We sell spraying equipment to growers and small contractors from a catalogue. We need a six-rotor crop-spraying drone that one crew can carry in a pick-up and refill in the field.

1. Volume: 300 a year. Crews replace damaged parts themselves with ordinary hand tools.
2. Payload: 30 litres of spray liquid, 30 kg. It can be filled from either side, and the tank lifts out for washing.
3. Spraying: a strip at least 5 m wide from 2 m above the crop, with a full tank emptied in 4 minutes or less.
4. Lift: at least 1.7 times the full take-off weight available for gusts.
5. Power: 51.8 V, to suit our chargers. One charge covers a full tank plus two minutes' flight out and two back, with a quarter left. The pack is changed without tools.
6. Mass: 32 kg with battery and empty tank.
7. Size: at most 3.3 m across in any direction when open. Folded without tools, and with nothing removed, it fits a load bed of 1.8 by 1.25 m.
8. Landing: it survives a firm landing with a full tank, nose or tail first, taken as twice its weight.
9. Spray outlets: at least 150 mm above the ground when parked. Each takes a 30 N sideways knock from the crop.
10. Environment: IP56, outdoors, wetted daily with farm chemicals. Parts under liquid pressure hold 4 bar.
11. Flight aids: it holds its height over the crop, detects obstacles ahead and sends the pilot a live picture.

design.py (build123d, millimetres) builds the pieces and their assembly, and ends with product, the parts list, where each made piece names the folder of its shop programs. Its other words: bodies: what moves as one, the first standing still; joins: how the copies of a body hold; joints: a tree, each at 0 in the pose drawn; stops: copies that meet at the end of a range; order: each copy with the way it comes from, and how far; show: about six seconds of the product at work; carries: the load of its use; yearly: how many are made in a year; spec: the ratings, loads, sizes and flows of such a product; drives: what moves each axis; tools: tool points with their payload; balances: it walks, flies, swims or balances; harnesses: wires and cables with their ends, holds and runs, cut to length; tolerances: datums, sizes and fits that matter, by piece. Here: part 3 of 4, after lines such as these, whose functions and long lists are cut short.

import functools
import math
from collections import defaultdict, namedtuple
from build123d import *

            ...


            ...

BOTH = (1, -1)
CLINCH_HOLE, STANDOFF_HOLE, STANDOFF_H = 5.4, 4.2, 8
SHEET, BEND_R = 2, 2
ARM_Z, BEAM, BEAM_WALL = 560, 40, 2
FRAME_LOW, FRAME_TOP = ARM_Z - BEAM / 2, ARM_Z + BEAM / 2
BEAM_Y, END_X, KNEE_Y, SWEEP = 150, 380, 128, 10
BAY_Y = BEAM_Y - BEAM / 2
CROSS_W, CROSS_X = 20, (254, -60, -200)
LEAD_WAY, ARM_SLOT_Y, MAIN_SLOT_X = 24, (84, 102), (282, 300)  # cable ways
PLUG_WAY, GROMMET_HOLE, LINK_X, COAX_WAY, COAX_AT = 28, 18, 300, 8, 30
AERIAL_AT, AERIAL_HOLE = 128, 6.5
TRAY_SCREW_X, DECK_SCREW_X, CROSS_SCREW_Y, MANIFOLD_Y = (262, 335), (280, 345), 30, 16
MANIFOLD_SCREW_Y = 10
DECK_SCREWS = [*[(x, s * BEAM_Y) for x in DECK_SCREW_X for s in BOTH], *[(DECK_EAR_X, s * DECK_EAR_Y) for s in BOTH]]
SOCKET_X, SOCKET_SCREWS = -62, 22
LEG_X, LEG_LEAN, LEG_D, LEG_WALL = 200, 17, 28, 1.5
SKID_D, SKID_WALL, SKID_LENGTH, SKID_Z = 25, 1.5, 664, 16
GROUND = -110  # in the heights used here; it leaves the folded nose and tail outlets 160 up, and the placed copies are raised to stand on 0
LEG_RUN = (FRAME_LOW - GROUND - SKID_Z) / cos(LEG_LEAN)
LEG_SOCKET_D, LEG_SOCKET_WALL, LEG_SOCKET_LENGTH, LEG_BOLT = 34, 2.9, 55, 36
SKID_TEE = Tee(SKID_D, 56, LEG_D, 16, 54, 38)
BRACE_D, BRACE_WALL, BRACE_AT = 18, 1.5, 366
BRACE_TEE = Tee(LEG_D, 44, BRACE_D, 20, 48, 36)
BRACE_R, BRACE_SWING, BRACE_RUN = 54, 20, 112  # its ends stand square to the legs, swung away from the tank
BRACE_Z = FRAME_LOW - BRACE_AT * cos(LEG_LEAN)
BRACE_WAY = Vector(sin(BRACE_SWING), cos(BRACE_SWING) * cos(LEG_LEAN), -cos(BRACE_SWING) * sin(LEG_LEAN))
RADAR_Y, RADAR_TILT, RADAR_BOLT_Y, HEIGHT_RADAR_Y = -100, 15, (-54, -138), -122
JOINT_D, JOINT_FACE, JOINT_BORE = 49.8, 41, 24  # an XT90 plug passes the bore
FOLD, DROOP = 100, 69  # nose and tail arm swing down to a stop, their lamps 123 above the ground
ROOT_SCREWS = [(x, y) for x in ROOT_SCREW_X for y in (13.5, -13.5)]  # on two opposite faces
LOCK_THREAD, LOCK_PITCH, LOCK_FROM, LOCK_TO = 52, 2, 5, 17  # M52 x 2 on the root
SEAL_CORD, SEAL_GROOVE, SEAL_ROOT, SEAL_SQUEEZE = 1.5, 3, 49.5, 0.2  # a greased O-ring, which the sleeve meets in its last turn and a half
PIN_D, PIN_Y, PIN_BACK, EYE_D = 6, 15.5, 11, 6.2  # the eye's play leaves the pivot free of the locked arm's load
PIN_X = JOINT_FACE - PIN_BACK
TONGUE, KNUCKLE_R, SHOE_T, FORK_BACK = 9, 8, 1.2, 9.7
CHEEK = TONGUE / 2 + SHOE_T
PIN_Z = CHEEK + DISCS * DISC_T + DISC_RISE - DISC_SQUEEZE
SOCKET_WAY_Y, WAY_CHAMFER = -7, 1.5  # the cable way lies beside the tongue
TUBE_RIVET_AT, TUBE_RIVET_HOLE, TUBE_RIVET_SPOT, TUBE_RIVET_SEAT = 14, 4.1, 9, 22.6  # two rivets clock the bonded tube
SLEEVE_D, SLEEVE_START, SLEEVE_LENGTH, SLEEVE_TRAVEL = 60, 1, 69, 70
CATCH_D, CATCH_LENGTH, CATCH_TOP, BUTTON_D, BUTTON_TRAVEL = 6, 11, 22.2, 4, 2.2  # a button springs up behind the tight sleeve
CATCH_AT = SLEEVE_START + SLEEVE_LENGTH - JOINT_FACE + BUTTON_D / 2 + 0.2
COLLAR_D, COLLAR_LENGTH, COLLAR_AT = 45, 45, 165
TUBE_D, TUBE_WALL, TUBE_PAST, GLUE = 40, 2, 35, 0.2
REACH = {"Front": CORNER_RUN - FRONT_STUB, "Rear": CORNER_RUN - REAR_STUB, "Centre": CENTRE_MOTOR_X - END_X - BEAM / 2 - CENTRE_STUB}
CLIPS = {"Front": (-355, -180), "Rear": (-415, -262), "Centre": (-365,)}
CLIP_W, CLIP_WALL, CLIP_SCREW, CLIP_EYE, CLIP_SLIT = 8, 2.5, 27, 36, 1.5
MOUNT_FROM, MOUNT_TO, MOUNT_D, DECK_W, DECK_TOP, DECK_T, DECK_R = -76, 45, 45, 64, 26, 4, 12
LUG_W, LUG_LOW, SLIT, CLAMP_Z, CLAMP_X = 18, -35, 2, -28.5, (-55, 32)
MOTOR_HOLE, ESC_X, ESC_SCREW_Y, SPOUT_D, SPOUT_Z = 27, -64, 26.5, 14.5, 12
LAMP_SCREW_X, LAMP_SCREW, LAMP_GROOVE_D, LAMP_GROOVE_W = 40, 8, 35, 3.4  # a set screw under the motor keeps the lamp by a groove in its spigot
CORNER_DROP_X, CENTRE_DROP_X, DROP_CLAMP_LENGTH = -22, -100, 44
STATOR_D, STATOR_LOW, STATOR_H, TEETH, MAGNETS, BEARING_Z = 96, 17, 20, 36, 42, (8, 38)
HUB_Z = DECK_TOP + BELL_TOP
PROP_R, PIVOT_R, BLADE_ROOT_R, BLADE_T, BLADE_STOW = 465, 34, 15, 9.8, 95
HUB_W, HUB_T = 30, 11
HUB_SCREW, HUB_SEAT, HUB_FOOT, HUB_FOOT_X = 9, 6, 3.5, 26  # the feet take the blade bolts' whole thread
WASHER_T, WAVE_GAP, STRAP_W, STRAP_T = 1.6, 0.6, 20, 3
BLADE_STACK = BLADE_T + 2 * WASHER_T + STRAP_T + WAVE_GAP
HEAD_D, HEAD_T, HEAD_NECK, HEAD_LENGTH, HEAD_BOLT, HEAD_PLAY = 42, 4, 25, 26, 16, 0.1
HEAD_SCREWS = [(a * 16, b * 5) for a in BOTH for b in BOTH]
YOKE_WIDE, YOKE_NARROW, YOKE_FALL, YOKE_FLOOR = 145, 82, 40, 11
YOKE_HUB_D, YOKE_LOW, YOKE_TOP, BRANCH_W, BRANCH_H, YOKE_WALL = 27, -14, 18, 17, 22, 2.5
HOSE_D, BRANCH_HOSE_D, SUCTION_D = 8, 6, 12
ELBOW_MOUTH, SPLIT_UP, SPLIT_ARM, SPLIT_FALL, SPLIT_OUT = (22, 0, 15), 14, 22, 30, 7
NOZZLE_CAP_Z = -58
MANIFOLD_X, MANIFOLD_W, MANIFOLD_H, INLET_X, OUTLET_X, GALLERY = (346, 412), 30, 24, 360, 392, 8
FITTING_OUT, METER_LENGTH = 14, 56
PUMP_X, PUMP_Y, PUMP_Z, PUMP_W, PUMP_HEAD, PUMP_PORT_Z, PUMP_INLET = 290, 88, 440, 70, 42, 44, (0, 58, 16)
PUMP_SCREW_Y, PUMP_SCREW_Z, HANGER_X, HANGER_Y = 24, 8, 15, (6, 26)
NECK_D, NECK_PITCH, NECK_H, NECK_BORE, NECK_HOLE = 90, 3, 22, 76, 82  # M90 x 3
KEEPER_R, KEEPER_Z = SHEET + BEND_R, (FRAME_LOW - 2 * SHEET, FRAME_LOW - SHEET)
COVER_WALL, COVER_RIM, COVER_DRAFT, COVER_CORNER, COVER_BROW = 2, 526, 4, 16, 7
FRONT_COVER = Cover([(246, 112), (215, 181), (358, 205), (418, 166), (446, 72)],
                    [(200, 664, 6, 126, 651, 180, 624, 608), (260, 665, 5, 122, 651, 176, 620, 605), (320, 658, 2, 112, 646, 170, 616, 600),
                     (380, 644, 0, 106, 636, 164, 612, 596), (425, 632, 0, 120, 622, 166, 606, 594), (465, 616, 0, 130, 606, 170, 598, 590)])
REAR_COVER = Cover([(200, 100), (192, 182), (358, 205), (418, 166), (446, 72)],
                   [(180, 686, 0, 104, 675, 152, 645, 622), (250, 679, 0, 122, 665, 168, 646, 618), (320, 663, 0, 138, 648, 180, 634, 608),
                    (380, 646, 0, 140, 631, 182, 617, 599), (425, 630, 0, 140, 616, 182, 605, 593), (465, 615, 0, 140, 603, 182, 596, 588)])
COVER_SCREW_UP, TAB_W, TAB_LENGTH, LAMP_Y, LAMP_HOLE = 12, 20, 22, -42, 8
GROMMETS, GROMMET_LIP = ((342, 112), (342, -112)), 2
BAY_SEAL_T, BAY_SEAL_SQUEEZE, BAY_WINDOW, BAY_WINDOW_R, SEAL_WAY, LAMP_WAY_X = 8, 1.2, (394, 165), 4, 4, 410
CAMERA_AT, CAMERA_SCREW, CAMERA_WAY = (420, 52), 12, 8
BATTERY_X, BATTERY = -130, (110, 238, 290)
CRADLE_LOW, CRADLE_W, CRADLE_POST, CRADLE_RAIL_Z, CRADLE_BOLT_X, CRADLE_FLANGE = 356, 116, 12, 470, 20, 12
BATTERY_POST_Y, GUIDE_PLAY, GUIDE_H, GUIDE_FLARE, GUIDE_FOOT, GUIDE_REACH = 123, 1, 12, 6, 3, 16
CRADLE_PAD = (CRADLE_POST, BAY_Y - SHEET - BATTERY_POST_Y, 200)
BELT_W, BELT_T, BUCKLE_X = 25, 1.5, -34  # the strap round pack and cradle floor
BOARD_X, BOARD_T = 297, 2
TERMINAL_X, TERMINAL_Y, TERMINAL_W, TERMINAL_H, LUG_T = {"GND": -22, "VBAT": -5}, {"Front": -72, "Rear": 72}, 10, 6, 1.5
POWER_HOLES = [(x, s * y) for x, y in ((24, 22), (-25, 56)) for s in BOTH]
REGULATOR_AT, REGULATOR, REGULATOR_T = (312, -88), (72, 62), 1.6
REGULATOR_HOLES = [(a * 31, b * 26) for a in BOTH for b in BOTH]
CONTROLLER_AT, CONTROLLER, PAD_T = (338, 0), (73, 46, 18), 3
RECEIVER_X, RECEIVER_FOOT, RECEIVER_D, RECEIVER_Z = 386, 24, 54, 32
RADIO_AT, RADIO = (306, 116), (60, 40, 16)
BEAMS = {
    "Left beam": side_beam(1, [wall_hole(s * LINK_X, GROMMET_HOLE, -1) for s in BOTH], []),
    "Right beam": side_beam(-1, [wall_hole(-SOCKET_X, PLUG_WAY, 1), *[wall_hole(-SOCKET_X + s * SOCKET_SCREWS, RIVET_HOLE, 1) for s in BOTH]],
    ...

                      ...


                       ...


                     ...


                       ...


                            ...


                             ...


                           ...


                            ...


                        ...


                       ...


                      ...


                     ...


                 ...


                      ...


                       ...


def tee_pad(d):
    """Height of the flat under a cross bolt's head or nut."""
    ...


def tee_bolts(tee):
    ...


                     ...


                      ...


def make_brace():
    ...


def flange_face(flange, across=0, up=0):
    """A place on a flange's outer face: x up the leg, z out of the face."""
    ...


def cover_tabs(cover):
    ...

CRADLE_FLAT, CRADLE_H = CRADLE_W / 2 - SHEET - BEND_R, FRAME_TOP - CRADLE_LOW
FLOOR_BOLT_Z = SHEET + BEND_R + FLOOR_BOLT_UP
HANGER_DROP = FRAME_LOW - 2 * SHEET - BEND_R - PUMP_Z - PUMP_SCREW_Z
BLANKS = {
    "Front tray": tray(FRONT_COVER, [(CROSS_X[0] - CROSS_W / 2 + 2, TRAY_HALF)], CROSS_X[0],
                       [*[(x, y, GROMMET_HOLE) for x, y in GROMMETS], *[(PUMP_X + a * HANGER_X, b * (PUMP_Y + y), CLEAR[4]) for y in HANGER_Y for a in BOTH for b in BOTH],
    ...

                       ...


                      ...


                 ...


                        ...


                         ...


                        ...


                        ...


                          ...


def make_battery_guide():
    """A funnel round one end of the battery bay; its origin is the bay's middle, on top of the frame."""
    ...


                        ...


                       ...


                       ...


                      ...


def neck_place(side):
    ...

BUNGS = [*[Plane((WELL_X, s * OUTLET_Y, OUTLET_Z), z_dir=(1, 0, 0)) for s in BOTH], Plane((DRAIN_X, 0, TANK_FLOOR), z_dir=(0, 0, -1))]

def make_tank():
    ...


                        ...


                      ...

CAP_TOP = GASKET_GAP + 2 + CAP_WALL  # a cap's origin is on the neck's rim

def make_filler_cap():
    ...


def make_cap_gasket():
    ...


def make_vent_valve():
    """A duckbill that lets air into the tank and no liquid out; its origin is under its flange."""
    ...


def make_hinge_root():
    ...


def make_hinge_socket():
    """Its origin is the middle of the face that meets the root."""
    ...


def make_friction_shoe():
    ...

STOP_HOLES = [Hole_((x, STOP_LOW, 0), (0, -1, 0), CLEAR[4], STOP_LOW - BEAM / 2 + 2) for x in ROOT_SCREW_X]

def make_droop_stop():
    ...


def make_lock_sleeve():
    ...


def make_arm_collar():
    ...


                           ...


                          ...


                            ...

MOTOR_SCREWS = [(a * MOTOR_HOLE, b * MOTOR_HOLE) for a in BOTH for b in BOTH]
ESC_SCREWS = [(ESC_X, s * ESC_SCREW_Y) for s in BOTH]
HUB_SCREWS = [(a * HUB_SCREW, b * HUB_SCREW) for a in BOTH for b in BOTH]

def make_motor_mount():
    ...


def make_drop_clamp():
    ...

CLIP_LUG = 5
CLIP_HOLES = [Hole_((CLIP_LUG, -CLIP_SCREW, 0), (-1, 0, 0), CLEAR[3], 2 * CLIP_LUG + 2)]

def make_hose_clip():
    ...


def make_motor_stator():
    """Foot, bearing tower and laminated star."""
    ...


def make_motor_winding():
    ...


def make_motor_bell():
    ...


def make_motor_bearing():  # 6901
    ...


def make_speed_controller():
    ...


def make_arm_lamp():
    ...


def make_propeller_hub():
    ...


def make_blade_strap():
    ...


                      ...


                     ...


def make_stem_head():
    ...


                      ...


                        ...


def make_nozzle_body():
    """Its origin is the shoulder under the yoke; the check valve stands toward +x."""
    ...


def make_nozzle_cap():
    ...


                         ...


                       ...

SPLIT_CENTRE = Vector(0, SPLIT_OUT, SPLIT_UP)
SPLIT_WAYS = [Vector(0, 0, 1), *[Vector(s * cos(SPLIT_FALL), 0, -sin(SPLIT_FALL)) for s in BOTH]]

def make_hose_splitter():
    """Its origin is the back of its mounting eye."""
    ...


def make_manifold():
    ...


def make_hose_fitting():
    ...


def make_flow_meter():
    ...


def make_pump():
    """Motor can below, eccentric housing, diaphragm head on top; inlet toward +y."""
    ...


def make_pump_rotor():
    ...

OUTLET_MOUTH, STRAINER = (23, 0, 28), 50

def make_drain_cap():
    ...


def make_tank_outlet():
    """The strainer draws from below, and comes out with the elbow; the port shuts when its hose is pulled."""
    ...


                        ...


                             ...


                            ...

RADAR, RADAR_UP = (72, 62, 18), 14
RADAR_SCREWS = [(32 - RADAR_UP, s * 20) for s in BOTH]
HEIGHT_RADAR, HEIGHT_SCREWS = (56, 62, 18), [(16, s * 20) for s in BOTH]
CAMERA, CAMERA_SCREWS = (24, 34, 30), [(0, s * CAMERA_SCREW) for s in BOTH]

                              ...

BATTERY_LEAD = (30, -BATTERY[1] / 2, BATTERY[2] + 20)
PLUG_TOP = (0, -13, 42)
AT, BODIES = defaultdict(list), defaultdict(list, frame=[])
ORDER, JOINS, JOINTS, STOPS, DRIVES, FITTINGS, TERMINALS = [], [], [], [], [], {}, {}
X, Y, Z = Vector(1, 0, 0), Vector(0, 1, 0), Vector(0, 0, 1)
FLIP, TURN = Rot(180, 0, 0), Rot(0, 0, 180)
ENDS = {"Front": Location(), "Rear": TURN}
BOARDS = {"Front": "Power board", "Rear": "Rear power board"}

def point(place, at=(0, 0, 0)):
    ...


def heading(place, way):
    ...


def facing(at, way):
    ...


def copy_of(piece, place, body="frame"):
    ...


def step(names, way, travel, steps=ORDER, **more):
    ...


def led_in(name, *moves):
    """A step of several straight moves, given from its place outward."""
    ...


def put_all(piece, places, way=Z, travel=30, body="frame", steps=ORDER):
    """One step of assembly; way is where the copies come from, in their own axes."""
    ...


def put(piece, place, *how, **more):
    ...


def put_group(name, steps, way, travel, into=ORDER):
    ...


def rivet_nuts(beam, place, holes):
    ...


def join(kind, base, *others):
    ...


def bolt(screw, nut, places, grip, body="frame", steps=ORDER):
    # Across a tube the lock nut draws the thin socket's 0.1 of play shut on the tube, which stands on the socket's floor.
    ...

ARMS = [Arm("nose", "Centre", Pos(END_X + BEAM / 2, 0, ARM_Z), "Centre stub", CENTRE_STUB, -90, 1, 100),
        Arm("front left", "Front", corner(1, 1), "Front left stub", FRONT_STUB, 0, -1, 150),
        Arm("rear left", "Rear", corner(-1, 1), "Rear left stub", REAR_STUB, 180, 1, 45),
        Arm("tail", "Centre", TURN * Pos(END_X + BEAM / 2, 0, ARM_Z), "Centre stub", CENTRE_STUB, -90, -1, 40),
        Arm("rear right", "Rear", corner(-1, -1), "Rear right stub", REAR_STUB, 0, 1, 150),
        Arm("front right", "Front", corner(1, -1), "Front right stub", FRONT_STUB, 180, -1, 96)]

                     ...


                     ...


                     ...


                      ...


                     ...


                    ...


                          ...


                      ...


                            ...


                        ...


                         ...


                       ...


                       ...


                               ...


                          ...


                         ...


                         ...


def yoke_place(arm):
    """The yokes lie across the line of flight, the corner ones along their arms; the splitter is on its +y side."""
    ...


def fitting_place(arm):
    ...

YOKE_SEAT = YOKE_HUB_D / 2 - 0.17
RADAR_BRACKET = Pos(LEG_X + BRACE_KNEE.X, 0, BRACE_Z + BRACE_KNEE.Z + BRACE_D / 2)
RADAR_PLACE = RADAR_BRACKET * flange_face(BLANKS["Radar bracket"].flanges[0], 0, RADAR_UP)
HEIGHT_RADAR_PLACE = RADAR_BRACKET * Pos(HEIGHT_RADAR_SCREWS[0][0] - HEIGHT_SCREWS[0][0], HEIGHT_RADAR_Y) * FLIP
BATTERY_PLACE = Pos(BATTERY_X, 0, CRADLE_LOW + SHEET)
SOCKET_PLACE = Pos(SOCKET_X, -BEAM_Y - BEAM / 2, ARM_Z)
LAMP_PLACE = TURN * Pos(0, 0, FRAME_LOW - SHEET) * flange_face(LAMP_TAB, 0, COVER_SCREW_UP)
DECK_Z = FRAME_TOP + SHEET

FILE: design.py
def fit_frame():
    """TIG welded in a flat jig."""
    across = Rot(0, 0, -90)
    left = put("Left beam", Pos(0, BEAM_Y, ARM_Z))
    crosses = put_all("Cross beam", [Pos(x, 0, ARM_Z) * across for x in CROSS_X], X)
    right = put("Right beam", Pos(0, -BEAM_Y, ARM_Z) * TURN, Y)
    join("weld", left, *crosses)
    join("weld", right, *crosses)
    for end in ENDS.values():
        arms = [arm for arm in ARMS if (end * arm.base).position.X > 0]
        stubs = []
        for arm in [a for a in arms if a.kind != "Centre"]:
            stubs.append(put(arm.stub, stub_place(arm), Z, 50))
            join("weld", left if arm.base.position.Y > 0 else right, stubs[-1])
        beam = put("End beam", end * Pos(END_X, 0, ARM_Z) * across, Z, 50)
        join("weld", beam, *stubs, *[put(arm.stub, stub_place(arm), X) for arm in arms if arm.kind == "Centre"])
    for side, beam in zip(BOTH, (left, right)):
        join("weld", beam, *put_all("Leg socket", [leg_place(end, side) for end in BOTH], -Z))
    for piece, beam in BEAMS.items():  # after anodising
        for k, place in enumerate(AT[piece], 1):
            rivet_nuts(f"{piece}-{k}", Pos(0, 0, GROUND) * place, beam.holes)
    put_all("Oval grommet", [Plane((s * sum(MAIN_SLOT_X) / 2, -BAY_Y - BEAM_WALL, ARM_Z), X, Y).location for s in BOTH])
    put_all("Grommet", [facing((s * LINK_X, BAY_Y + BEAM_WALL, ARM_Z), -Y) for s in BOTH])
    for end in ENDS.values():
        wall = end * Plane((END_X - BEAM / 2 + BEAM_WALL, 0, ARM_Z), Y, -X).location
        put("Wide grommet", wall)
        put_all("Oval grommet", [wall * Pos(s * sum(ARM_SLOT_Y) / 2, 0) for s in BOTH])
    for arm in [a for a in ARMS if a.kind == "Front"]:
        put("Coax grommet", arm.base * Pos(COAX_AT, 0, BEAM / 2 - BEAM_WALL))
        put("Aerial nut", arm.base * Pos(AERIAL_AT, 0, BEAM_WALL - BEAM / 2), X, 60)
        put("Aerial", arm.base * Pos(AERIAL_AT, 0, -BEAM / 2), -Z)


def fit_trays():
    """The grommets in the trays are filled with sealant once their leads are through."""
    for name, end in ENDS.items():
        place, steps = end * Pos(0, 0, FRAME_LOW - SHEET), []
        sheet = put(f"{name} tray", place, steps=steps)
        for tab in BLANKS[f"{name} tray"].flanges[:4]:
            join("press", sheet, put("Clinch nut", place * flange_face(tab, 0, COVER_SCREW_UP) * Pos(0, 0, -SHEET) * FLIP, Z, 8, steps=steps))
        join("press", sheet, *put_all("Standoff", [place * Pos(BOARD_X + x, y) for x, y in POWER_HOLES], -Z, steps=steps))
        put_all("Grommet", [place * Pos(x, y) for x, y in (GROMMETS if name == "Front" else GROMMETS[1:])], steps=steps)
        screws = [(x, s * BEAM_Y) for x in TRAY_SCREW_X for s in BOTH]
        if name == "Rear":
            join("glue", sheet, put("Status lamp", LAMP_PLACE, steps=steps))
            screws += [(-CROSS_X[2], s * CROSS_SCREW_Y) for s in BOTH]
        put_group(f"{name} floor", steps, -Z, 60)
        put_all("Button screw", [place * Pos(x, y) * FLIP for x, y in screws])
        steps = []
        board_ = put(BOARDS[name], board_place(name), steps=steps)
        TERMINALS[name] = put_all("Power terminal", [terminal_place(name, net) for net in TERMINAL_X], steps=steps)
        join("solder", board_, *TERMINALS[name])
        put_group(f"{name} board", steps, Z, 60)
        put_all("Screw M3x6", [board_place(name) * Pos(x, y, BOARD_T) for x, y in POWER_HOLES])
        steps = []
        put("Manifold", manifold_place(end), steps=steps)
        put("Flow meter", meter_place(name), steps=steps)
        FITTINGS.update({arm.name: put("Hose fitting", fitting_place(arm), steps=steps) for arm in ARMS if (end * arm.base).position.X > 0})
        put_group(f"{name} manifold", steps, -Z, 40)
        put_all("Screw M4x35", [manifold_place(end) * Pos(END_X, s * MANIFOLD_SCREW_Y, -MANIFOLD_H) * FLIP for s in BOTH], Z, 40)
    camera = Pos(*CAMERA_AT, FRAME_LOW - SHEET) * FLIP
    put("Camera", camera)
    put_all("Screw M3x8", [camera * Pos(x, y, -SHEET) * FLIP for x, y in CAMERA_SCREWS])
    put("Battery socket", SOCKET_PLACE, -Y, 40)
    put_all("Screw M4x12", [SOCKET_PLACE * facing((s * SOCKET_SCREWS, -3, 0), -Y) for s in BOTH])
    put_all("Nut M5", [terminal_place(name, net) * Pos(0, 0, TERMINAL_H + LUG_T) for name in ENDS for net in TERMINAL_X])


def fit_pumps():
    for side, name in zip(BOTH, ("left pump", "right pump")):
        steps, nuts = [], []
        unit = step([copy_of("Pump", pump_place(side)), copy_of("Pump rotor", pump_place(side), name)], Z, 30, steps)
        put("Pump elbow", pump_elbow_place(side), steps=steps)
        for way, turn in zip(BOTH, ENDS.values()):
            place, pressing = Pos(PUMP_X, side * PUMP_Y, FRAME_LOW - SHEET) * turn * FLIP, []
            seats = [place * Pos(-HANGER_X, -way * side * y, SHEET) for y in HANGER_Y]
            join("press", put("Pump hanger", place, steps=pressing), *put_all("Clinch nut", seats, steps=pressing))
            put_group(f"hanger {len(AT['Pump hanger'])}", pressing, X * -way, 60, steps)
            put_all("Screw M4x10", [place * flange_face(BLANKS["Pump hanger"].flanges[0], s * PUMP_SCREW_Y, HANGER_DROP) for s in BOTH], steps=steps)
            nuts += seats
        put_group(name + " unit", steps, -Z, 40)
        put_all("Button screw", [nut * Pos(0, 0, -2 * SHEET) * FLIP for nut in nuts])
        JOINTS.append({"name": name, "type": "hinge", "on": "frame", "moves": name, "at": point(pump_place(side)), "axis": [0, 0, 1]})
        DRIVES.append({"joint": name, "by": unit, "rated": 0.14, "peak": 0.3, "speed": 18000})  # 45 of its 60 W reach the shaft, at 3,000 rpm


def fit_landing_gear():
    """The radars go on the front brace; the rear one is the same piece, with their holes left empty."""
    def tee_bolted(tee, place):
        for x, y, d in tee_bolts(tee):
            bolt("Bolt M4x30" if d == BRACE_D else "Bolt M4x40", "Nut M4", [place * Pos(x, y, tee_pad(d))], 2 * tee_pad(d))

    for name, end in ENDS.items():
        legs = {side: end * leg_place(1, side) for side in BOTH}
        tees = {side: legs[side] * Rot(0, 0, side * BRACE_SWING) * Plane((0, 0, -BRACE_AT), Z, X).location for side in BOTH}
        put(f"{name} leg", legs[-1], -Z, 60)
        put("Brace tee", tees[-1], -X, 320)
        put("Brace", end * Pos(LEG_X, 0, BRACE_Z), BRACE_WAY, 40)
        put("Brace tee", tees[1], -Y, 40)
        put(f"{name} leg", legs[1], -Z, 400)
        for side in BOTH:
            bolt("Leg bolt", "Nut M5", [legs[side] * facing((side * LEG_SOCKET_D / 2, 0, -LEG_BOLT), X * side)], LEG_SOCKET_D)
            tee_bolted(BRACE_TEE, tees[side])
    for side in BOTH:
        feet = [leg_place(end, side) * Pos(0, 0, -LEG_RUN) * Rot(90, 180, 0) for end in BOTH]
        put_all("Skid tee", feet, -Y, 50)
        skid = leg_place(0, side) * Pos(0, 0, -LEG_RUN) * Rot(0, 90, 0)
        tube = put("Skid", skid, Z, SKID_LENGTH)
        for turn in (Location(), FLIP):
            join("press", tube, put("Skid cap", skid * turn * Pos(0, 0, SKID_LENGTH / 2), Z, 40))
        for foot in feet:
            tee_bolted(SKID_TEE, foot)
    steps = []
    put("Radar bracket", RADAR_BRACKET, steps=steps)
    step([copy_of("Obstacle radar", RADAR_PLACE), copy_of("Radome", RADAR_PLACE * Pos(0, 0, RADAR[2]))], heading(RADAR_PLACE, Z), 30, steps)
    put("Height radar", HEIGHT_RADAR_PLACE, steps=steps)
    for place, screws in ((RADAR_PLACE, RADAR_SCREWS), (HEIGHT_RADAR_PLACE, HEIGHT_SCREWS)):
        put_all("Screw M3x8", [place * Pos(x, y, -SHEET) * FLIP for x, y in screws], steps=steps)
    ORDER.append({"group": "radars", "steps": steps})
    led_in("@radars", Z * 60, X * 200)
    bolt("Bolt M4x30", "Nut M4", [RADAR_BRACKET * Pos(0, y, SHEET) for y in RADAR_BOLT_Y], BRACE_D + SHEET)


def fit_cradle():
    for side, turn in zip(BOTH, ENDS.values()):
        sheet, mouth = put("Cradle side", Plane((BATTERY_X, side * BAY_Y, CRADLE_LOW), Z, Y * -side).location), Pos(BATTERY_X, 0, FRAME_TOP) * turn
        put_all("Button screw", [facing((BATTERY_X + s * CRADLE_BOLT_X, side * (BAY_Y - SHEET), ARM_Z), Y * -side) for s in BOTH])
        join("glue", sheet, *put_all("Cradle pad", [mouth * Pos(s * (CRADLE_FLAT - CRADLE_POST / 2), BAY_Y - SHEET - CRADLE_PAD[1] / 2) for s in BOTH], -Y))
        put("Battery guide", mouth)
        put_all("Button screw", [mouth * Pos(s * CRADLE_BOLT_X, BEAM_Y, GUIDE_FOOT) for s in BOTH])
    put("Cradle floor", Pos(BATTERY_X, 0, CRADLE_LOW), -Z)
    for side in BOTH:
        bolt("Button screw", "Nut M4", [facing((BATTERY_X + s * CRADLE_BOLT_X, side * (BAY_Y - 2 * SHEET), CRADLE_LOW + FLOOR_BOLT_Z), Y * -side) for s in BOTH], 2 * SHEET)


def build_fold_joint(arm, steps):
    root, body = root_place(arm), arm.name + " arm"
    face, pivot = root * Pos(JOINT_FACE, 0, 0), root * Pos(PIN_X, PIN_Y)
    plunger = face * facing((CATCH_AT, -CATCH_TOP, 0), -Y)
    fold, lock, catch = (f"{arm.name} {word}" for word in ("fold", "lock", "catch"))
    block_ = put("Hinge root", root, steps=steps)
    put("Joint seal", root * facing((LOCK_FROM - SEAL_GROOVE / 2, 0, 0), X), -Z, 40, steps=steps)
    shoe = put("Friction shoe", pivot * Pos(0, 0, -CHEEK), Y, steps=steps)
    socket = put("Hinge socket", face, X, 30, body, steps)
    put("Friction shoe", pivot * Pos(0, 0, TONGUE / 2), Y, steps=steps)
    put("Disc springs", pivot * Pos(0, 0, CHEEK), Y, steps=steps)
    put("Hinge pin", pivot * Pos(0, 0, PIN_Z), Z, 45, steps=steps)
    tube = put(f"{arm.kind} arm tube", motor_place(arm), X, 60, body, steps)
    join("glue", socket, tube)
    join("stake", socket, *[put("Tube rivet", face * side * Pos(TUBE_RIVET_AT, 0, TUBE_RIVET_SEAT), Z, 15, body, steps) for side in (Location(), FLIP)])
    button = step([copy_of("Sleeve catch", plunger, body), copy_of("Catch button", plunger, catch)], heading(plunger, Z), 20, steps)
    join("press", socket, button[0])
    step([copy_of("Lock sleeve", root * Pos(SLEEVE_START, 0, 0), arm.name + " sleeve")], heading(root, X), REACH[arm.kind] + 50, steps,
         aside={button[1]: heading(plunger, Z * -BUTTON_TRAVEL)})
    reach = DROOP if arm.kind == "Centre" else FOLD
    JOINTS.extend([
        {"name": fold, "type": "hinge", "on": "frame", "moves": body, "at": point(pivot), "axis": heading(root, Z), "range": [0, reach],
         "after": {catch: BUTTON_TRAVEL, lock: UNLOCKED} | stowed(arm), "holds_by": [shoe, socket]},
        {"name": catch, "type": "slide", "on": body, "moves": catch, "at": point(plunger), "axis": heading(plunger, -Z), "range": [0, BUTTON_TRAVEL], "holds_by": button},
        {"name": lock, "type": "screw", "on": body, "moves": arm.name + " sleeve", "at": point(root), "axis": heading(root, X), "pitch": LOCK_PITCH,
         "range": [0, UNLOCKED], "after": {catch: BUTTON_TRAVEL}, "comes_out": True}])  # it leaves its thread after 5.5 turns and then slides back on the tube
    STOPS.extend({"joint": fold, "at": at, "between": [socket, block_]} for at in ((0,) if arm.kind == "Centre" else (0, FOLD)))
    STOPS.extend({"joint": catch, "at": at, "between": button[::-1]} for at in (0, BUTTON_TRAVEL))
    return block_, socket, tube


def build_drive(arm, tube, steps):
    motor, body = motor_place(arm), arm.name + " arm"
    if arm.kind == "Front":
        join("glue", tube, put("Arm collar", root_place(arm) * Pos(COLLAR_AT, 0, 0), X, REACH[arm.kind], body, steps))
    for x in CLIPS[arm.kind]:
        clip = motor * Plane.YZ.offset(x).location
        join("clamp", tube, put("Hose clip", clip, Z, 50 - x, body, steps))
        bolt("Bolt M3x16", "Nut M3", [clip * facing(CLIP_HOLES[0].at, X)], 2 * CLIP_LUG, body, steps)
    if arm.kind == "Centre":
        join("clamp", tube, put("Drop clamp", motor * Pos(CENTRE_DROP_X, 0, 0), X, 170, body, steps))
    mount = put("Motor mount", motor, X, 170, body, steps)
    join("clamp", tube, mount)
    put("Speed controller", motor, Z, 45, body, steps)
    put_all("Screw M3x10", [motor * Pos(x, y, DECK_TOP - DECK_T) * FLIP for x, y in ESC_SCREWS], Z, 15, body, steps)
    join("clamp", mount, put("Arm lamp", motor, X, 20, body, steps))
    put_all("Screw M4x16", [motor * facing((x, LUG_W / 2, CLAMP_Z), Y) for x in [*CLAMP_X, *[CENTRE_DROP_X] * (arm.kind == "Centre")]], Z, 25, body, steps)
    put("Lamp screw", motor * Pos(LAMP_SCREW_X, 0, LAMP_GROOVE_D / 2 + LAMP_SCREW), Z, 15, body, steps)
    foot, rotor = motor * Pos(0, 0, DECK_TOP), arm.name + " rotor"
    unit = [copy_of("Motor stator", foot, body), copy_of("Motor bell", Pos(foot.position) * Rot(0, 0, arm.blades), rotor)]
    step([*unit, copy_of("Motor winding", foot, body), *[copy_of("Motor bearing", foot * Pos(0, 0, z), body) for z in BEARING_Z]], Z, 40, steps)
    put_all("Screw M4x10", [foot * Pos(x, y, -DECK_T) * FLIP for x, y in MOTOR_SCREWS], Z, 15, body, steps)
    JOINTS.append({"name": rotor, "type": "hinge", "on": body, "moves": rotor, "at": point(foot), "axis": [0, 0, 1]})
    DRIVES.append({"joint": rotor, "by": unit, "rated": 5.5, "peak": 12, "speed": 21600})  # 0.087 N m per amp; full, it hovers on 5 N m at 2,400 rpm


def fit_arm(arm):
    """An arm is built, wired and run on the bench, and goes into its stub with its plugs on; the slit bush is closed round the lead."""
    root, steps = root_place(arm), []
    block_, socket, tube = build_fold_joint(arm, steps)
    build_drive(arm, tube, steps)
    build_drop(arm, steps)
    join("press", block_, put("Cable bush", bush_place(arm), -X, steps=steps))
    put_group(arm.name + " unit", steps, heading(root, X), 40)
    for side in (Location(), FLIP):
        put_all("Screw M4x10", [stub_place(arm) * side * Pos(arm.stub_length + x, y, BEAM / 2) for x, y in ROOT_SCREWS], Z, 15)
    if arm.kind == "Centre":
        STOPS.append({"joint": arm.name + " fold", "at": DROOP, "between": [socket, put("Droop stop", root, Y)]})
        put_all("Bolt M4x30", [root * facing(hole.at, Y) for hole in STOP_HOLES], Z, 35)


UNLOCKED = 360 * SLEEVE_TRAVEL / LOCK_PITCH


def stowed(arm):
    """Hub across the arm, both blades laid back along it; the front pair lean out, clear of the rear pair."""
    way = heading(arm.base, X)
    across = math.degrees(math.atan2(way[1], way[0])) + 90 + cos(arm.roll) * {"Front": 20, "Rear": -2, "Centre": 0}[arm.kind]
    return {arm.name + " rotor": round((across - arm.blades + 180) % 360 - 180), arm.name + " blade 1": 92, arm.name + " blade 2": -92}


def build_drop(arm, steps):
    head, place, body = head_place(arm), yoke_place(arm), arm.name + " arm"
    centre = arm.kind == "Centre"
    put("Stem head", head, -Z, 20, body, steps)
    put_all("Screw M3x10", [head * Pos(x, y, -HEAD_T) * FLIP for x, y in HEAD_SCREWS], Z, 30, body, steps)
    put("Short stem" if centre else "Long stem", head * Pos(0, 0, -HEAD_T), -Z, 30, body, steps)
    bolt("Bolt M3x30", "Nut M3", [head * facing((0, HEAD_NECK / 2, -HEAD_BOLT), Y)], HEAD_NECK, body, steps)
    put("Narrow yoke" if centre else "Wide yoke", place, -Z, 40, body, steps)
    put("Hose splitter", splitter_place(arm), Y, 20, body, steps)
    bolt("Bolt M3x40", "Nut M3", [place * facing((0, YOKE_SEAT + 8, 0), Y)], 2 * YOKE_SEAT + 8, body, steps)
    for s in BOTH:
        seat = place * Pos(s * yoke_span(arm), 0, YOKE_LOW - YOKE_FALL) * Rot(0, 0, -90 if centre else 90)
        step([copy_of("Nozzle body", seat, body), copy_of("Nozzle cap", seat * Pos(0, 0, NOZZLE_CAP_Z), body)], -Z, 45, steps)
        put("Nozzle elbow", elbow_place(arm, s), Z, 20, body, steps)

def fit_propeller(arm):
    rotor, hub = arm.name + " rotor", Pos(motor_place(arm).position + Z * HUB_Z) * Rot(0, 0, arm.blades)
    pivots = [hub * turn * Pos(PIVOT_R, 0, HUB_T) for turn in (Location(), TURN)]
    put("Propeller hub", hub, Z, 20, rotor)
    put_all("Screw M4x12", [hub * Pos(x, y, HUB_SEAT) for x, y in HUB_SCREWS], Z, 30, rotor)
    washers = put_all("Friction washer", pivots, Z, 20, rotor)
    for k, (pivot, washer) in enumerate(zip(pivots, washers), 1):
        name = f"{arm.name} blade {k}"
        blade_ = put("CCW blade" if arm.sense > 0 else "CW blade", pivot * Pos(0, 0, WASHER_T + BLADE_T / 2), Z, 30, name)
        JOINTS.append({"name": name, "type": "hinge", "on": rotor, "moves": name, "at": point(pivot), "axis": [0, 0, 1],
                       "range": [-BLADE_STOW, BLADE_STOW], "holds_by": [washer, blade_]})
    put_all("Friction washer", [pivot * Pos(0, 0, WASHER_T + BLADE_T) for pivot in pivots], Z, 20, rotor)
    put("Blade strap", hub * Pos(0, 0, HUB_T + BLADE_T + 2 * WASHER_T), Z, 20, rotor)
    put_all("Wave washer", [pivot * Pos(0, 0, BLADE_STACK - WAVE_GAP) for pivot in pivots], Z, 20, rotor)
    put_all("Blade bolt", [pivot * Pos(0, 0, BLADE_STACK) for pivot in pivots], Z, 40, rotor)


def fit_deck():
    place, steps = Pos(0, 0, FRAME_TOP), []
    deck = put("Deck", place, steps=steps)
    seat = place * Pos(*REGULATOR_AT)
    join("press", deck, *put_all("Standoff", [seat * Pos(x, y) for x, y in REGULATOR_HOLES], -Z, steps=steps))
    put_group("deck", steps, Z, 40)
    put_all("Button screw", [Pos(x, y, DECK_Z) for x, y in DECK_SCREWS])
    put("Regulator board", seat * Pos(0, 0, STANDOFF_H))
    put_all("Screw M3x6", [seat * Pos(x, y, STANDOFF_H + REGULATOR_T) for x, y in REGULATOR_HOLES])
    for k, name in enumerate(ENDS, 1):
        join("glue", f"End beam-{k}", put(f"{name} seal", ENDS[name] * Pos(0, 0, FRAME_TOP), Z, 60), put("Satellite receiver", receiver_place(name)))
    pad = put("Damping pad", Pos(*CONTROLLER_AT, DECK_Z))
    join("glue", deck, pad, put("Radio", Pos(*RADIO_AT, DECK_Z)))  # acrylic foam tape
    join("glue", pad, led_in(copy_of("Flight controller", Pos(*CONTROLLER_AT, DECK_Z + PAD_T)), Z, X * -20, Z * 40))


def fit_covers():
    for (name, end), cover in zip(ENDS.items(), (FRONT_COVER, REAR_COVER)):
        put(f"{name} cover", end, Z, 160)
        for tab in cover_tabs(cover):
            put("Button screw", end * Pos(0, 0, FRAME_LOW - SHEET) * flange_face(tab, 0, COVER_SCREW_UP) * Pos(0, 0, COVER_WALL), Z, 15)


def fit_tank():
    steps = []
    tank = put("Tank", Location(), steps=steps)
    join("weld", tank, *[put("Tank bung", bung.location, steps=steps) for bung in BUNGS], *[put("Filler neck", neck_place(side), steps=steps) for side in BOTH])  # spin welded
    put_all("Tank outlet", [outlet_place(side) for side in BOTH], X, STRAINER + 20, steps=steps)
    put("Drain cap", BUNGS[-1].location, steps=steps)
    put_group("tank", steps, Z, 460)
    for way, x, z, screw in zip(BOTH, CROSS_X, KEEPER_Z, ("Screw M4x12", "Button screw")):
        place = Pos(x, 0, z) * Rot(0, 0, 90 + 90 * way)
        led_in(copy_of("Tank keeper", place), X * way * 16, Z * -41, X * way * 90, *[Z * -100] * (way > 0))
        put_all(screw, [place * Pos(0, s * CROSS_SCREW_Y) * FLIP for s in BOTH], Z, 15)
    for side, name in zip(BOTH, ("left cap", "right cap")):
        rim = neck_place(side) * Pos(0, 0, NECK_H)
        put("Cap gasket", rim, body=name)
        join("snap", put("Filler cap", rim, body=name), put("Vent valve", rim * Pos(0, 0, CAP_TOP), body=name))
        JOINTS.append({"name": name, "type": "screw", "on": "frame", "moves": name, "at": point(rim), "axis": heading(rim, Z), "pitch": NECK_PITCH,
                       "range": [0, 1800], "comes_out": True})


def fit_battery():
    """The pack in its bay."""
    pack, strap = put("Battery", BATTERY_PLACE, Z, 360), copy_of("Battery strap", BATTERY_PLACE)
    ORDER.append({"put": [strap], "in_place": "tied"})
    put("Strap buckle", BATTERY_PLACE * Pos(BUCKLE_X, 0, BATTERY[2]))
    join("rests", "Cradle floor-1", pack)
    join("tie", pack, strap)
    join("tie", "Cradle floor-1", strap)
    join("snap", "Battery socket-1", put("Battery plug", SOCKET_PLACE))


fit_frame()
for each in ARMS:
    fit_arm(each)
fit_trays()
fit_pumps()
fit_landing_gear()
fit_cradle()
fit_deck()
fit_covers()
fit_tank()
for each in ARMS:
    fit_propeller(each)
fit_battery()
join("rests", "Left beam-1", "Tank-1")
join("rests", "Right beam-1", "Tank-1")


# 51.8 V, 171 A hovering full, 70 A empty, 225 A at 1.2 g without end, 600 A for a second: pack with its slow fuse and protection board >
#   latched anti-spark plug, which cuts every drive > main leads, bolted to J1 and J2 of both power boards.
#   Six motors: speed controller on the arm, 28 A from J3-J5, each fused at 80 A; throttle from J6-J8; each controller feeds its arm's lamp.
#   Two pumps with their own controllers: 1.2 A and speed signal from J9 and J10 of the front board, fused at 4 A.
#   Regulator board: 0.4 A from J14 of the front board, fused at 2 A.
#   The pack reports charge, current, cell voltages and temperature on CAN: plug > J15 of the front board > link > flight controller,
#   which also reads the bus through the regulator's divider (VSENSE).
# 12 V, first converter: flight controller 0.33 A; radio and camera 0.42 A. Second converter: both radars 0.33 A; the flight controller's backup input.
# 5 V, 0.26 A: both satellite receivers, and through the links (J11) the flow meters (J12) and status lamp (J13).
# Each of these five feeds has its own fuse and contact; the flight controller passes the accessories' on to their sockets.
# The heading comes from the two satellite receivers, 772 apart, so no compass stands in the field of the power boards.

HARNESSES, HERE = [], Location()
FRONT_BOARD, REAR_BOARD, CONTROLLER_COPY = "Power board-1", "Rear power board-1", "Flight controller-1"
AIRFRAME = "Cradle floor-1"  # its last piece
ARM_AMPS, PHASE_AMPS, SIGNAL = 28, 47, 0.01  # the phases' is rms
CONTROLLER_PLACE, RADIO_PLACE = Pos(*CONTROLLER_AT, DECK_Z + PAD_T + CONTROLLER[2] / 2), Pos(*RADIO_AT, DECK_Z + RADIO[2] / 2)


def end(on, by, place, at, out, row=None, **more):
    return {"on": on, "by": by, "at": point(place, at), "out": heading(place, out), **({"row": heading(place, row)} if row else {}), **more}


def header(board_, number, **more):
    return {"board": board_, "ref": f"J{number}", **more}


def hold(place, at, along, **how):
    return {**how, "at": point(place, at), "along": heading(place, along)}


def led(place, *points):
    return [point(place, at) for at in points]


def harness(name, after, ends, runs, holds=None, **contents):
    HARNESSES.append({"name": name, "after": after, "ends": ends, "holds": holds or {}, "runs": runs, **contents})


def loom(name, after, a, b, way, wires, holds=None, **cover):
    """Single wires between two ends: net, pin at a, pin at b, wire, amps."""
    harness(name, after, {"a": a, "b": b}, [{"via": ["a", *way, "b"], **cover}], holds, wires=[[net, f"a.{p}", f"b.{q}", wire, amps] for net, p, q, wire, amps in wires])


def cable(name, after, a, b, way, kind, d, holds=None, **more):
    harness(name, after, {"a": a, "b": b}, [["a", *way, "b"]], holds, cables=[{"kind": kind, "d": d, "from": "a", "to": "b", **more}])


def hose(name, after, a, b, way, d, holds=None):
    cable(name, after, a, b, way, f"{'white' if d == BRANCH_HOSE_D else 'clear'} PU hose {d}x{round(0.68 * d)}", d, holds)


def pin_to_pin(size, *wires):
    return [(net, k, k, f"{size} {colour}", amps) for k, (net, colour, amps) in enumerate(wires, 1)]


def on_arm(arm, piece):
    return [name for name in BODIES[arm.name + " arm"] if name.startswith(piece + "-")]


# Free lengths: arm lead on both sides of its bush; hose from the manifold, between the clips and down to the splitter; branch hose
ARM_LEAD = {"Front": (580, 186), "Rear": (660, 106), "Centre": (524, 37)}
ARM_HOSE = {"Front": (525, 177, 250), "Rear": (455, 155, 325), "Centre": (188, 315)}
BRANCH_HOSE = {YOKE_WIDE: 115, YOKE_NARROW: 49}
MAIN_LEAD = {"Front": 410, "Rear": 286}  # to the nearer stud
HOSE_SAG = {"Front": [(20, 8, -66), (128, 22, -88), (280, 8, -66)], "Rear": [(20, 4, -66), (118, 6, -84), (240, 2, -60)], "Centre": [(110, 24, -50)]}


def wire_arm(arm):
    rear, centre = arm.base.position.X < 0, arm.kind == "Centre"
    bay, board_, motor = Rot(0, 0, 180 * rear), REAR_BOARD if rear else FRONT_BOARD, motor_place(arm)
    side = 0 if centre else round(math.copysign(1, (bay * arm.base).position.Y))
    (esc,), (stator,), (lamp,), (splitter,) = (on_arm(arm, piece) for piece in ("Speed controller", "Motor stator", "Arm lamp", "Hose splitter"))
    spout, bush = motor * Pos(ESC_X, 0, SPOUT_Z) * Rot(0, 45, 0), f"Cable bush-{ARMS.index(arm) + 1}"
    pins = {str(k): point(spout, (x, y, 0)) for k, (x, y) in enumerate(((1, -2.8), (1, 2.8), (-3, -0.7), (-3, 0.7)), 1)}
    fork = hold(bay, (END_X, 0, ARM_Z), X) if centre else hold(bay, (END_X - 16, side * 98, ARM_Z), (cos(50), side * sin(50), 0))
    harness(f"{arm.name} arm lead", esc,
            {"esc": end(esc, "lead", spout, (0, 0, 0), -Z, pins=pins),
             "power": header(board_, 3 + side % 3, after=AIRFRAME, keyed="any will do"), "throttle": header(board_, 6 + side % 3, after=AIRFRAME)},
            [{"via": ["esc", ARM_LEAD[arm.kind][0], *led(motor, *[(ESC_X - x, 0, -4) for x in (28, 80, 200)]), point(root_place(arm), (JOINT_FACE, SOCKET_WAY_Y / 2, 0)), "bush", ARM_LEAD[arm.kind][1], "fork"], "cover": "braid"},
             ["fork", 33.5 if centre else 51, "power"], {"via": ["fork", 105 if centre else 125, point(bay, (320, side * 54, 570)), "throttle"], "cover": "twisted"}],
            {"fork": fork, "bush": hold(bush_place(arm), (0, 0, 0), X, by=bush, after=bush)},
            wires=[["GND", "esc.1", "power.1", "AWG10 black silicone", ARM_AMPS], [f"VARM{1 + side % 3}", "esc.2", "power.2", "AWG10 red silicone", ARM_AMPS],
                   [f"MOTOR{1 + side % 3}", "esc.3", "throttle.1", "AWG26 white silicone", SIGNAL], ["GND", "esc.4", "throttle.2", "AWG26 black silicone", SIGNAL]])
    loom(f"{arm.name} phases", stator, end(stator, "lead", motor * Rot(0, 0, 140), (49, 0, DECK_TOP + 6), X, Y, pitch=5.5),
         end(esc, "solder", motor, (-88, 31, DECK_TOP + 6), Y, X, pitch=5.5), [76],  # the solder wells are potted on the bench
         pin_to_pin("AWG10 silicone", *[(phase, "black", PHASE_AMPS) for phase in "UVW"]), cover="braid")
    loom(f"{arm.name} lamp lead", esc, end(esc, "lead", motor, (ESC_X + 5.5, 0, SPOUT_Z - 3.5), -Z, Y, pitch=2), end(lamp, "JST PH 2", motor, (TUBE_PAST + 1, 0, 0), -X, Y), [120],
         pin_to_pin("AWG26 silicone", ("LED", "red", 0.1), ("GND", "black", 0.1)))
    clips = {f"clip {k}": hold(motor, (x, 0, -CLIP_EYE), X, by=clip) for k, (x, clip) in enumerate(zip(CLIPS[arm.kind], on_arm(arm, "Hose clip")), 1)}
    first, *lengths = ARM_HOSE[arm.kind]
    way = [first - side * MANIFOLD_Y, *led(arm.base, *[(x, y * cos(arm.roll), z) for x, y, z in HOSE_SAG[arm.kind]]), *[word for pair in zip(clips, lengths) for word in pair]]
    ports = [end(splitter, "fitting", splitter_place(arm), SPLIT_CENTRE + out * SPLIT_ARM, out) for out in SPLIT_WAYS]
    hose(f"{arm.name} hose", AIRFRAME, end(FITTINGS[arm.name], "fitting", fitting_place(arm), Z * FITTING_OUT, Z), ports[0], way, HOSE_D, clips)
    for k, (s, elbow_) in enumerate(zip(BOTH, on_arm(arm, "Nozzle elbow")), 1):
        hose(f"{arm.name} branch {k}", bush, ports[k], end(elbow_, "fitting", elbow_place(arm, s), ELBOW_MOUTH, X), [BRANCH_HOSE[yoke_span(arm)]], BRANCH_HOSE_D)


def port(unit, pins, x, y, **more):
    """A socket in the side of the flight controller or radio."""
    place, size = (CONTROLLER_PLACE, CONTROLLER) if unit == CONTROLLER_COPY else (RADIO_PLACE, RADIO)
    out = X * math.copysign(1, x) if abs(x) == size[0] / 2 else Y * math.copysign(1, y)
    return end(unit, f"JST GH {pins}", place, (x, y, 0), out, out.cross(Z), **more)


def wire_bays():
    back, flank = -CONTROLLER[0] / 2, CONTROLLER[1] / 2
    for k, (name, bay) in enumerate(ENDS.items(), 1):
        board_, way = BOARDS[name] + "-1", 3 - 2 * k
        for (net, x), terminal, up, colour in zip(TERMINAL_X.items(), TERMINALS[name], BOTH, ("black", "red")):
            loom(f"{name} {colour} main lead", "Battery socket-1", end("Battery socket-1", "lead", SOCKET_PLACE, (way * 4.6, BEAM_WALL + 1, -up * 4.6), Y),
                 end(terminal, "ring M5", Pos(terminal_place(name, net).position), Z * TERMINAL_H, -Y, Z, mm2=25, amps=160),  # a tubular lug
                 [MAIN_LEAD[name] + x - TERMINAL_X["GND"], *led(HERE, (way * 130, -BEAM_Y + 4, ARM_Z - 8 - up * 5), (way * 240, -BEAM_Y - 6, ARM_Z - up * 5), (way * (BOARD_X + x + 2), -BAY_Y - 1, ARM_Z))],
                 pin_to_pin("AWG4 silicone", (net, colour, 3 * ARM_AMPS + 3)))
        loom(f"{name} meter lead", AIRFRAME, end(f"Flow meter-{k}", "lead", meter_place(name), (-16, 0, 24), -X, Z, pitch=1.5), header(board_, 12),
             [64, "tape", 190, *led(bay, (340, -104, 526), (*GROMMETS[1], FRAME_LOW), (330, -92, 572), (292, -38, 573))],
             pin_to_pin("AWG26", ("V5", "red", 0.02), ("GND", "black", 0.02), ("FLOW", "yellow", SIGNAL)),
             {"tape": hold(bay, (334, -76, FRAME_LOW - SHEET - 1.4), -Y, by="tape", on=f"{name} tray-1")}, cover="sleeve")
    loom("Battery data lead", "Battery socket-1", end("Battery socket-1", "lead", SOCKET_PLACE, (0, BEAM_WALL + 1, 11.5), Y, X, pitch=2), header(FRONT_BOARD, 15),
         [560, *led(HERE, (0, -BEAM_Y + 10, ARM_Z + 10), (270, -BEAM_Y, ARM_Z + 12), (305, -BAY_Y, ARM_Z + 4), (306, -90, 570), (280, -30, 572))],
         pin_to_pin("AWG26", ("CANH", "white", SIGNAL), ("CANL", "blue", SIGNAL)), cover="twisted")
    link = [("V5", "red", 0.05), ("FLOW", "yellow", SIGNAL), ("GND", "black", 0.05), ("MOTOR3", "violet", SIGNAL), ("MOTOR1", "white", SIGNAL), ("MOTOR2", "grey", SIGNAL)]
    loom("Front link", CONTROLLER_COPY, header(FRONT_BOARD, 11, after=AIRFRAME), port(CONTROLLER_COPY, 10, back, -9), [55],
         pin_to_pin("AWG26", *link, ("PUMP1", "blue", SIGNAL), ("PUMP2", "green", SIGNAL), ("CANL", "brown", SIGNAL), ("CANH", "orange", SIGNAL)))
    receivers = [end(f"Satellite receiver-{k}", "lead", Pos(receiver_place(name).position), (0, RECEIVER_D / 2, RECEIVER_Z), Y) for k, name in enumerate(ENDS, 1)]
    sockets = [port(CONTROLLER_COPY, 6, x, flank, keyed="one CAN bus: either will do") for x in (20, -26)]
    cable("Receiver lead", CONTROLLER_COPY, receivers[0], sockets[0], [70], "6x0.08 cable", 3.2, amps=0.1)
    harness("Rear link", CONTROLLER_COPY, {"board": header(REAR_BOARD, 11), "plug": port(CONTROLLER_COPY, 7, back, 9), "receiver": receivers[1], "receiver plug": sockets[1]},
            [["board", 85, "rear tape"], ["receiver", 225, *led(HERE, (-360, 55, 604), (-290, 30, 596), (-254, 30, 566)), "rear tape"],
             {"via": ["rear tape", 770, *led(HERE, (-LINK_X, BAY_Y, ARM_Z), (-250, BEAM_Y, ARM_Z - 8), (BATTERY_X, BEAM_Y, ARM_Z - 12), (250, BEAM_Y, ARM_Z - 6), (LINK_X, BAY_Y, ARM_Z)),
                      "front tape"], "cover": "braid"},
             ["front tape", 95, *led(HERE, (276, 26, FRAME_TOP)), "plug"], ["front tape", 140, *led(HERE, (283, 32, FRAME_TOP), (296, 56, 602)), "receiver plug"]],
            {"rear tape": hold(HERE, (-256, 70, FRAME_LOW + 3.3), Y, by="tape", on="Rear tray-1"),
             "front tape": hold(HERE, (CROSS_X[0] + CROSS_W / 2 + 3.3, 80, ARM_Z + 4), -Y, by="tape", on="Cross beam-1", after=AIRFRAME)},
            wires=[[net, f"board.{p}", f"plug.{q}", wire, amps] for net, p, q, wire, amps in pin_to_pin("AWG26", *link, ("STATUS", "orange", 0.02))],
            cables=[{"kind": "6x0.08 cable", "d": 3.2, "from": "receiver", "to": "receiver plug", "amps": 0.1}])
    for k, side in enumerate(BOTH, 1):
        x, y = GROMMETS[k - 1]
        loom(f"Pump lead {k}", AIRFRAME, end(f"Pump-{k}", "lead", HERE, (PUMP_X + 32, side * PUMP_Y, PUMP_Z - 25), X, Y, pitch=2), header(FRONT_BOARD, 8 + k, keyed="by its side"),
             [245, *led(HERE, (x + 2, y, 480), (x, y, FRAME_LOW), (310, side * 82, 570))],
             pin_to_pin("AWG20 silicone", (f"VPUMP{k}", "red", 1.2), ("GND", "black", 1.2), (f"PUMP{k}", "white", SIGNAL)))
    loom("Status lamp lead", CONTROLLER_COPY, end("Status lamp-1", "lead", LAMP_PLACE, (0, 0, -12), -Z, Y, pitch=2), header(REAR_BOARD, 13, fitted_in_place=True),
         [95, *led(TURN, (LAMP_WAY_X, LAMP_Y, 566), (LAMP_WAY_X, LAMP_Y, 588), (398, LAMP_Y, 594)), "tape", 140],
         pin_to_pin("AWG26", ("LAMP", "orange", 0.02), ("GND", "black", 0.02)), {"tape": hold(TURN, (END_X - 10, LAMP_Y, FRAME_TOP + 1), -X, by="tape", on="End beam-2")}, cover="twisted")
    loom("Regulator feed", "Regulator board-1", header(FRONT_BOARD, 14, after=AIRFRAME), header("Regulator board-1", 1, keyed="either way round"), [105, *led(HERE, (277, -33, FRAME_TOP), (279, -55, 618))],
         pin_to_pin("AWG22", ("VAUX>VIN", "red", 0.4), ("GND", "black", 0.4)), cover="twisted")
    loom("Controller feed", CONTROLLER_COPY, header("Regulator board-1", 2), port(CONTROLLER_COPY, 8, 26, -flank), [74],
         pin_to_pin("AWG26", *[wire for net, colour, amps in (("+12V", "yellow", 0.33), ("VRADIO", "orange", 0.42), ("+5V", "red", 0.26), ("VSENSE", "white", SIGNAL))
                               for wire in ((net, colour, amps), ("GND", "black", 0.35))]))
    loom("Backup feed", CONTROLLER_COPY, header("Regulator board-1", 3), port(CONTROLLER_COPY, 3, -back, -15), [120],
         pin_to_pin("AWG26", ("VBACKUP", "yellow", 0.33), ("GND", "black", 0.66), ("VRADAR", "red", 0.33)), cover="twisted")
    loom("Radio lead", CONTROLLER_COPY, port(CONTROLLER_COPY, 5, -8, flank), port("Radio-1", 5, 18, -RADIO[1] / 2, keyed="either way round"), [70],
         pin_to_pin("AWG26", ("VRADIO", "yellow", 0.42), ("GND", "black", 0.42), ("SBUS", "white", SIGNAL), ("TX>RX", "green", SIGNAL), ("RX>TX", "blue", SIGNAL)), cover="twisted")
    cable("Camera lead", CONTROLLER_COPY, end("Camera-1", "lead", HERE, (*CAMERA_AT, FRAME_LOW - SHEET), Z), port("Radio-1", 6, RADIO[0] / 2, -8, fitted_in_place=True),
          [125, point(HERE, (*CAMERA_AT, FRAME_TOP + BAY_SEAL_T)), "tape", 41], "6x0.08 twisted-pair cable", 3.2,
          {"tape": hold(HERE, (END_X - 6, 94, FRAME_TOP + 1.8), (-cos(45), sin(45), 0), by="tape", on="End beam-1")}, amps=0.2)
    for k, arm in enumerate([a for a in ARMS if a.kind == "Front"], 1):
        over = led(HERE, (END_X + 14, -100, 598), (END_X + 26, 0, 594), (END_X + 4, 56, 598)) * (k - 1)
        cable(f"Aerial lead {k}", CONTROLLER_COPY, end(f"Aerial-{k}", "lead", arm.base, (AERIAL_AT, 0, 5 - BEAM / 2), Z),
              end("Radio-1", "U.FL", RADIO_PLACE, (20, 30 - 20 * k, RADIO[2] / 2), Z, exit=[1, 0, 0], keyed="either will do"),
              [430 if over else 190, *led(arm.base, (80, 0, 0), (COAX_AT, 0, BEAM / 2)), *over], "coax", 1.4)
    right_leg, radars = leg_place(1, -1), {"ahead": ("Obstacle radar-1", RADAR_PLACE, 0), "height": ("Height radar-1", HEIGHT_RADAR_PLACE, 12)}
    ends = {name: end(radar, "lead", place, (0, RADAR[1] / 2, RADAR[2] / 2), Y) for name, (radar, place, _) in radars.items()}
    ends |= {name + " plug": port(CONTROLLER_COPY, 4, x, -flank, keyed="one CAN bus: either will do") for name, (_, _, x) in radars.items()}
    holds = {f"tie {k}": hold(right_leg, (0, -LEG_D / 2 - 3, -down), Z, tie="Front leg-1") for k, down in enumerate((300, 200, 100), 1)}
    holds["fork"] = hold(HERE, (314, -40, DECK_Z + 14), (cos(10), -sin(10), 0))
    harness("Radar leads", CONTROLLER_COPY, ends,
            [["ahead", 155, "tie 1"], ["height", 130, "tie 1"], ["fork", 33, "ahead plug"], ["fork", 46, "height plug"],
             ["tie 1", 101, "tie 2", 101, "tie 3", 380, *led(HERE, (240, -142, 515), (325, -134, 514), (*GROMMETS[1], FRAME_LOW), (316, -80, 566), (288, -48, 568), (282, -32, 584)), "fork"]], holds,
            cables=[{"kind": "4x0.14 twisted-pair cable", "d": 3.2, "from": name, "to": name + " plug",
                     "cores": [[net, str(k), str(k), colour, amps] for k, (net, colour, amps) in
                               enumerate((("VRADAR", "red", 0.17), ("CANH", "white", SIGNAL), ("CANL", "blue", SIGNAL), ("GND", "black", 0.17)), 1)]} for name in radars])
    contacts = ((-6.5, 0), (6.5, 0), (-1, 8.5), (1, 8.5))
    pack, plug = BATTERY_PLACE * Plane(BATTERY_LEAD, X, -Y).location, SOCKET_PLACE * Pos(PLUG_TOP)
    loom("Battery lead", "Battery plug-1", *[end(on, by, place, (0, 0, 0), Z, pins={str(k): point(place, (x, s * y, 0)) for k, (x, y) in enumerate(contacts, 1)})
                                             for on, by, place, s in (("Battery-1", "lead", pack, 1), ("Battery plug-1", "solder", plug, -1))], [130],
         [(net, k, k, wire, amps) for k, (net, wire, amps) in enumerate((("GND", "50 mm2 silicone black", 6 * ARM_AMPS + 3), ("VBAT", "50 mm2 silicone red", 6 * ARM_AMPS + 3),
                                                                         ("CANH", "AWG26 silicone white", SIGNAL), ("CANL", "AWG26 silicone blue", SIGNAL)), 1)], cover="braid")


def plumb_pumps():
    """The right pump feeds the front three arms, the left pump the rear three."""
    ties = {f"tie {k}": hold(HERE, (BATTERY_X + s * 30, BAY_Y + HOSE_D / 2 + 0.2, CRADLE_RAIL_Z), -X, tie="Cradle side-1") for k, s in enumerate(BOTH, 1)}
    for k, side, name, way, holds in ((1, 1, "Rear", [371, "tie 1", 60, "tie 2", 265, point(HERE, (-300, 134, 496))], ties), (2, -1, "Front", [130], None)):
        hose(f"{name} feed hose", AIRFRAME, end(f"Pump elbow-{k}", "fitting", pump_elbow_place(side), ELBOW_MOUTH, X),
             end(f"Flow meter-{3 - k}", "fitting", meter_place(name), Z * METER_LENGTH, Z), way, HOSE_D, holds)
        hose(f"Suction hose {k}", "@tank", end(f"Tank outlet-{k}", "fitting", outlet_place(side), OUTLET_MOUTH, Z), end(f"Pump-{k}", "fitting", pump_place(side), PUMP_INLET, -Z), [190], SUCTION_D)


for each in ARMS:
    wire_arm(each)
wire_bays()
plumb_pumps()


def copies(piece, shape):
    return [place * shape for place in AT[piece]]


if __name__ == "__main__":
    assembly = Compound(children=[
        *copies("Left beam", make_left_beam()),  # Left beam
        *copies("Right beam", make_right_beam()),  # Right beam
        *copies("End beam", make_end_beam()),  # End beam
        *copies("Cross beam", make_cross_beam()),  # Cross beam
        *copies("Front left stub", make_front_left_stub()),  # Front left stub
        *copies("Front right stub", make_front_right_stub()),  # Front right stub
        *copies("Rear left stub", make_rear_left_stub()),  # Rear left stub
        *copies("Rear right stub", make_rear_right_stub()),  # Rear right stub
        *copies("Centre stub", make_centre_stub()),  # Centre stub
        *copies("Leg socket", make_leg_socket()),  # Leg socket
        *copies("Front leg", make_front_leg()),  # Front leg
        *copies("Rear leg", make_rear_leg()),  # Rear leg
        *copies("Skid", make_skid()),  # Skid
        *copies("Skid tee", make_skid_tee()),  # Skid tee
        *copies("Brace tee", make_brace_tee()),  # Brace tee
        *copies("Brace", make_brace()),  # Brace
        *copies("Front tray", make_front_tray()),  # Front tray
        *copies("Rear tray", make_rear_tray()),  # Rear tray
        *copies("Deck", make_deck()),  # Deck
        *copies("Cradle side", make_cradle_side()),  # Cradle side
        *copies("Cradle floor", make_cradle_floor()),  # Cradle floor
        *copies("Battery guide", make_battery_guide()),  # Battery guide
        *copies("Tank keeper", make_tank_keeper()),  # Tank keeper
        *copies("Pump hanger", make_pump_hanger()),  # Pump hanger
        *copies("Radar bracket", make_radar_bracket()),  # Radar bracket
        *copies("Front cover", make_front_cover()),  # Front cover
        *copies("Rear cover", make_rear_cover()),  # Rear cover
        *copies("Front seal", make_front_seal()),  # Front seal
        *copies("Rear seal", make_rear_seal()),  # Rear seal
        *copies("Tank", make_tank()),  # Tank
        *copies("Filler neck", make_filler_neck()),  # Filler neck
        *copies("Tank bung", make_tank_bung()),  # Tank bung
        *copies("Filler cap", make_filler_cap()),  # Filler cap
        *copies("Cap gasket", make_cap_gasket()),  # Cap gasket
        *copies("Vent valve", make_vent_valve()),  # Vent valve
        *copies("Hinge root", make_hinge_root()),  # Hinge root
        *copies("Hinge socket", make_hinge_socket()),  # Hinge socket
        *copies("Lock sleeve", make_lock_sleeve()),  # Lock sleeve
        *copies("Friction shoe", make_friction_shoe()),  # Friction shoe
        *copies("Droop stop", make_droop_stop()),  # Droop stop
        *copies("Arm collar", make_arm_collar()),  # Arm collar
        *copies("Hose clip", make_hose_clip()),  # Hose clip
        *copies("Motor mount", make_motor_mount()),  # Motor mount
        *copies("Drop clamp", make_drop_clamp()),  # Drop clamp
        *copies("Propeller hub", make_propeller_hub()),  # Propeller hub
        *copies("Blade strap", make_blade_strap()),  # Blade strap
        *copies("Stem head", make_stem_head()),  # Stem head
        *copies("Long stem", make_long_stem()),  # Long stem
        *copies("Short stem", make_short_stem()),  # Short stem
        *copies("Wide yoke", make_wide_yoke()),  # Wide yoke
        *copies("Narrow yoke", make_narrow_yoke()),  # Narrow yoke
        *copies("Manifold", make_manifold()),  # Manifold
        *copies("Power board", make_power_board()),  # Power board
        *copies("Rear power board", make_rear_power_board()),  # Rear power board
        *copies("Regulator board", make_regulator_board()),  # Regulator board
        *copies("Front arm tube", make_front_arm_tube()),  # Front arm tube
        *copies("Rear arm tube", make_rear_arm_tube()),  # Rear arm tube
        *copies("Centre arm tube", make_centre_arm_tube()),  # Centre arm tube
        *copies("Motor stator", make_motor_stator()),  # Motor stator
        *copies("Motor winding", make_motor_winding()),  # Motor winding
        *copies("Motor bell", make_motor_bell()),  # Motor bell
        *copies("Motor bearing", make_motor_bearing()),  # Motor bearing
        *copies("Speed controller", make_speed_controller()),  # Speed controller
        *copies("Arm lamp", make_arm_lamp()),  # Arm lamp
        *copies("CCW blade", make_ccw_blade()),  # CCW blade
        *copies("CW blade", make_cw_blade()),  # CW blade
        *copies("Nozzle body", make_nozzle_body()),  # Nozzle body
        *copies("Nozzle cap", make_nozzle_cap()),  # Nozzle cap
        *copies("Nozzle elbow", make_nozzle_elbow()),  # Nozzle elbow
        *copies("Pump elbow", make_pump_elbow()),  # Pump elbow
        *copies("Hose splitter", make_hose_splitter()),  # Hose splitter
        *copies("Hose fitting", make_hose_fitting()),  # Hose fitting
        *copies("Flow meter", make_flow_meter()),  # Flow meter
        *copies("Pump", make_pump()),  # Pump
        *copies("Pump rotor", make_pump_rotor()),  # Pump rotor
        *copies("Tank outlet", make_tank_outlet()),  # Tank outlet
        *copies("Drain cap", make_drain_cap()),  # Drain cap
        *copies("Flight controller", make_flight_controller()),  # Flight controller
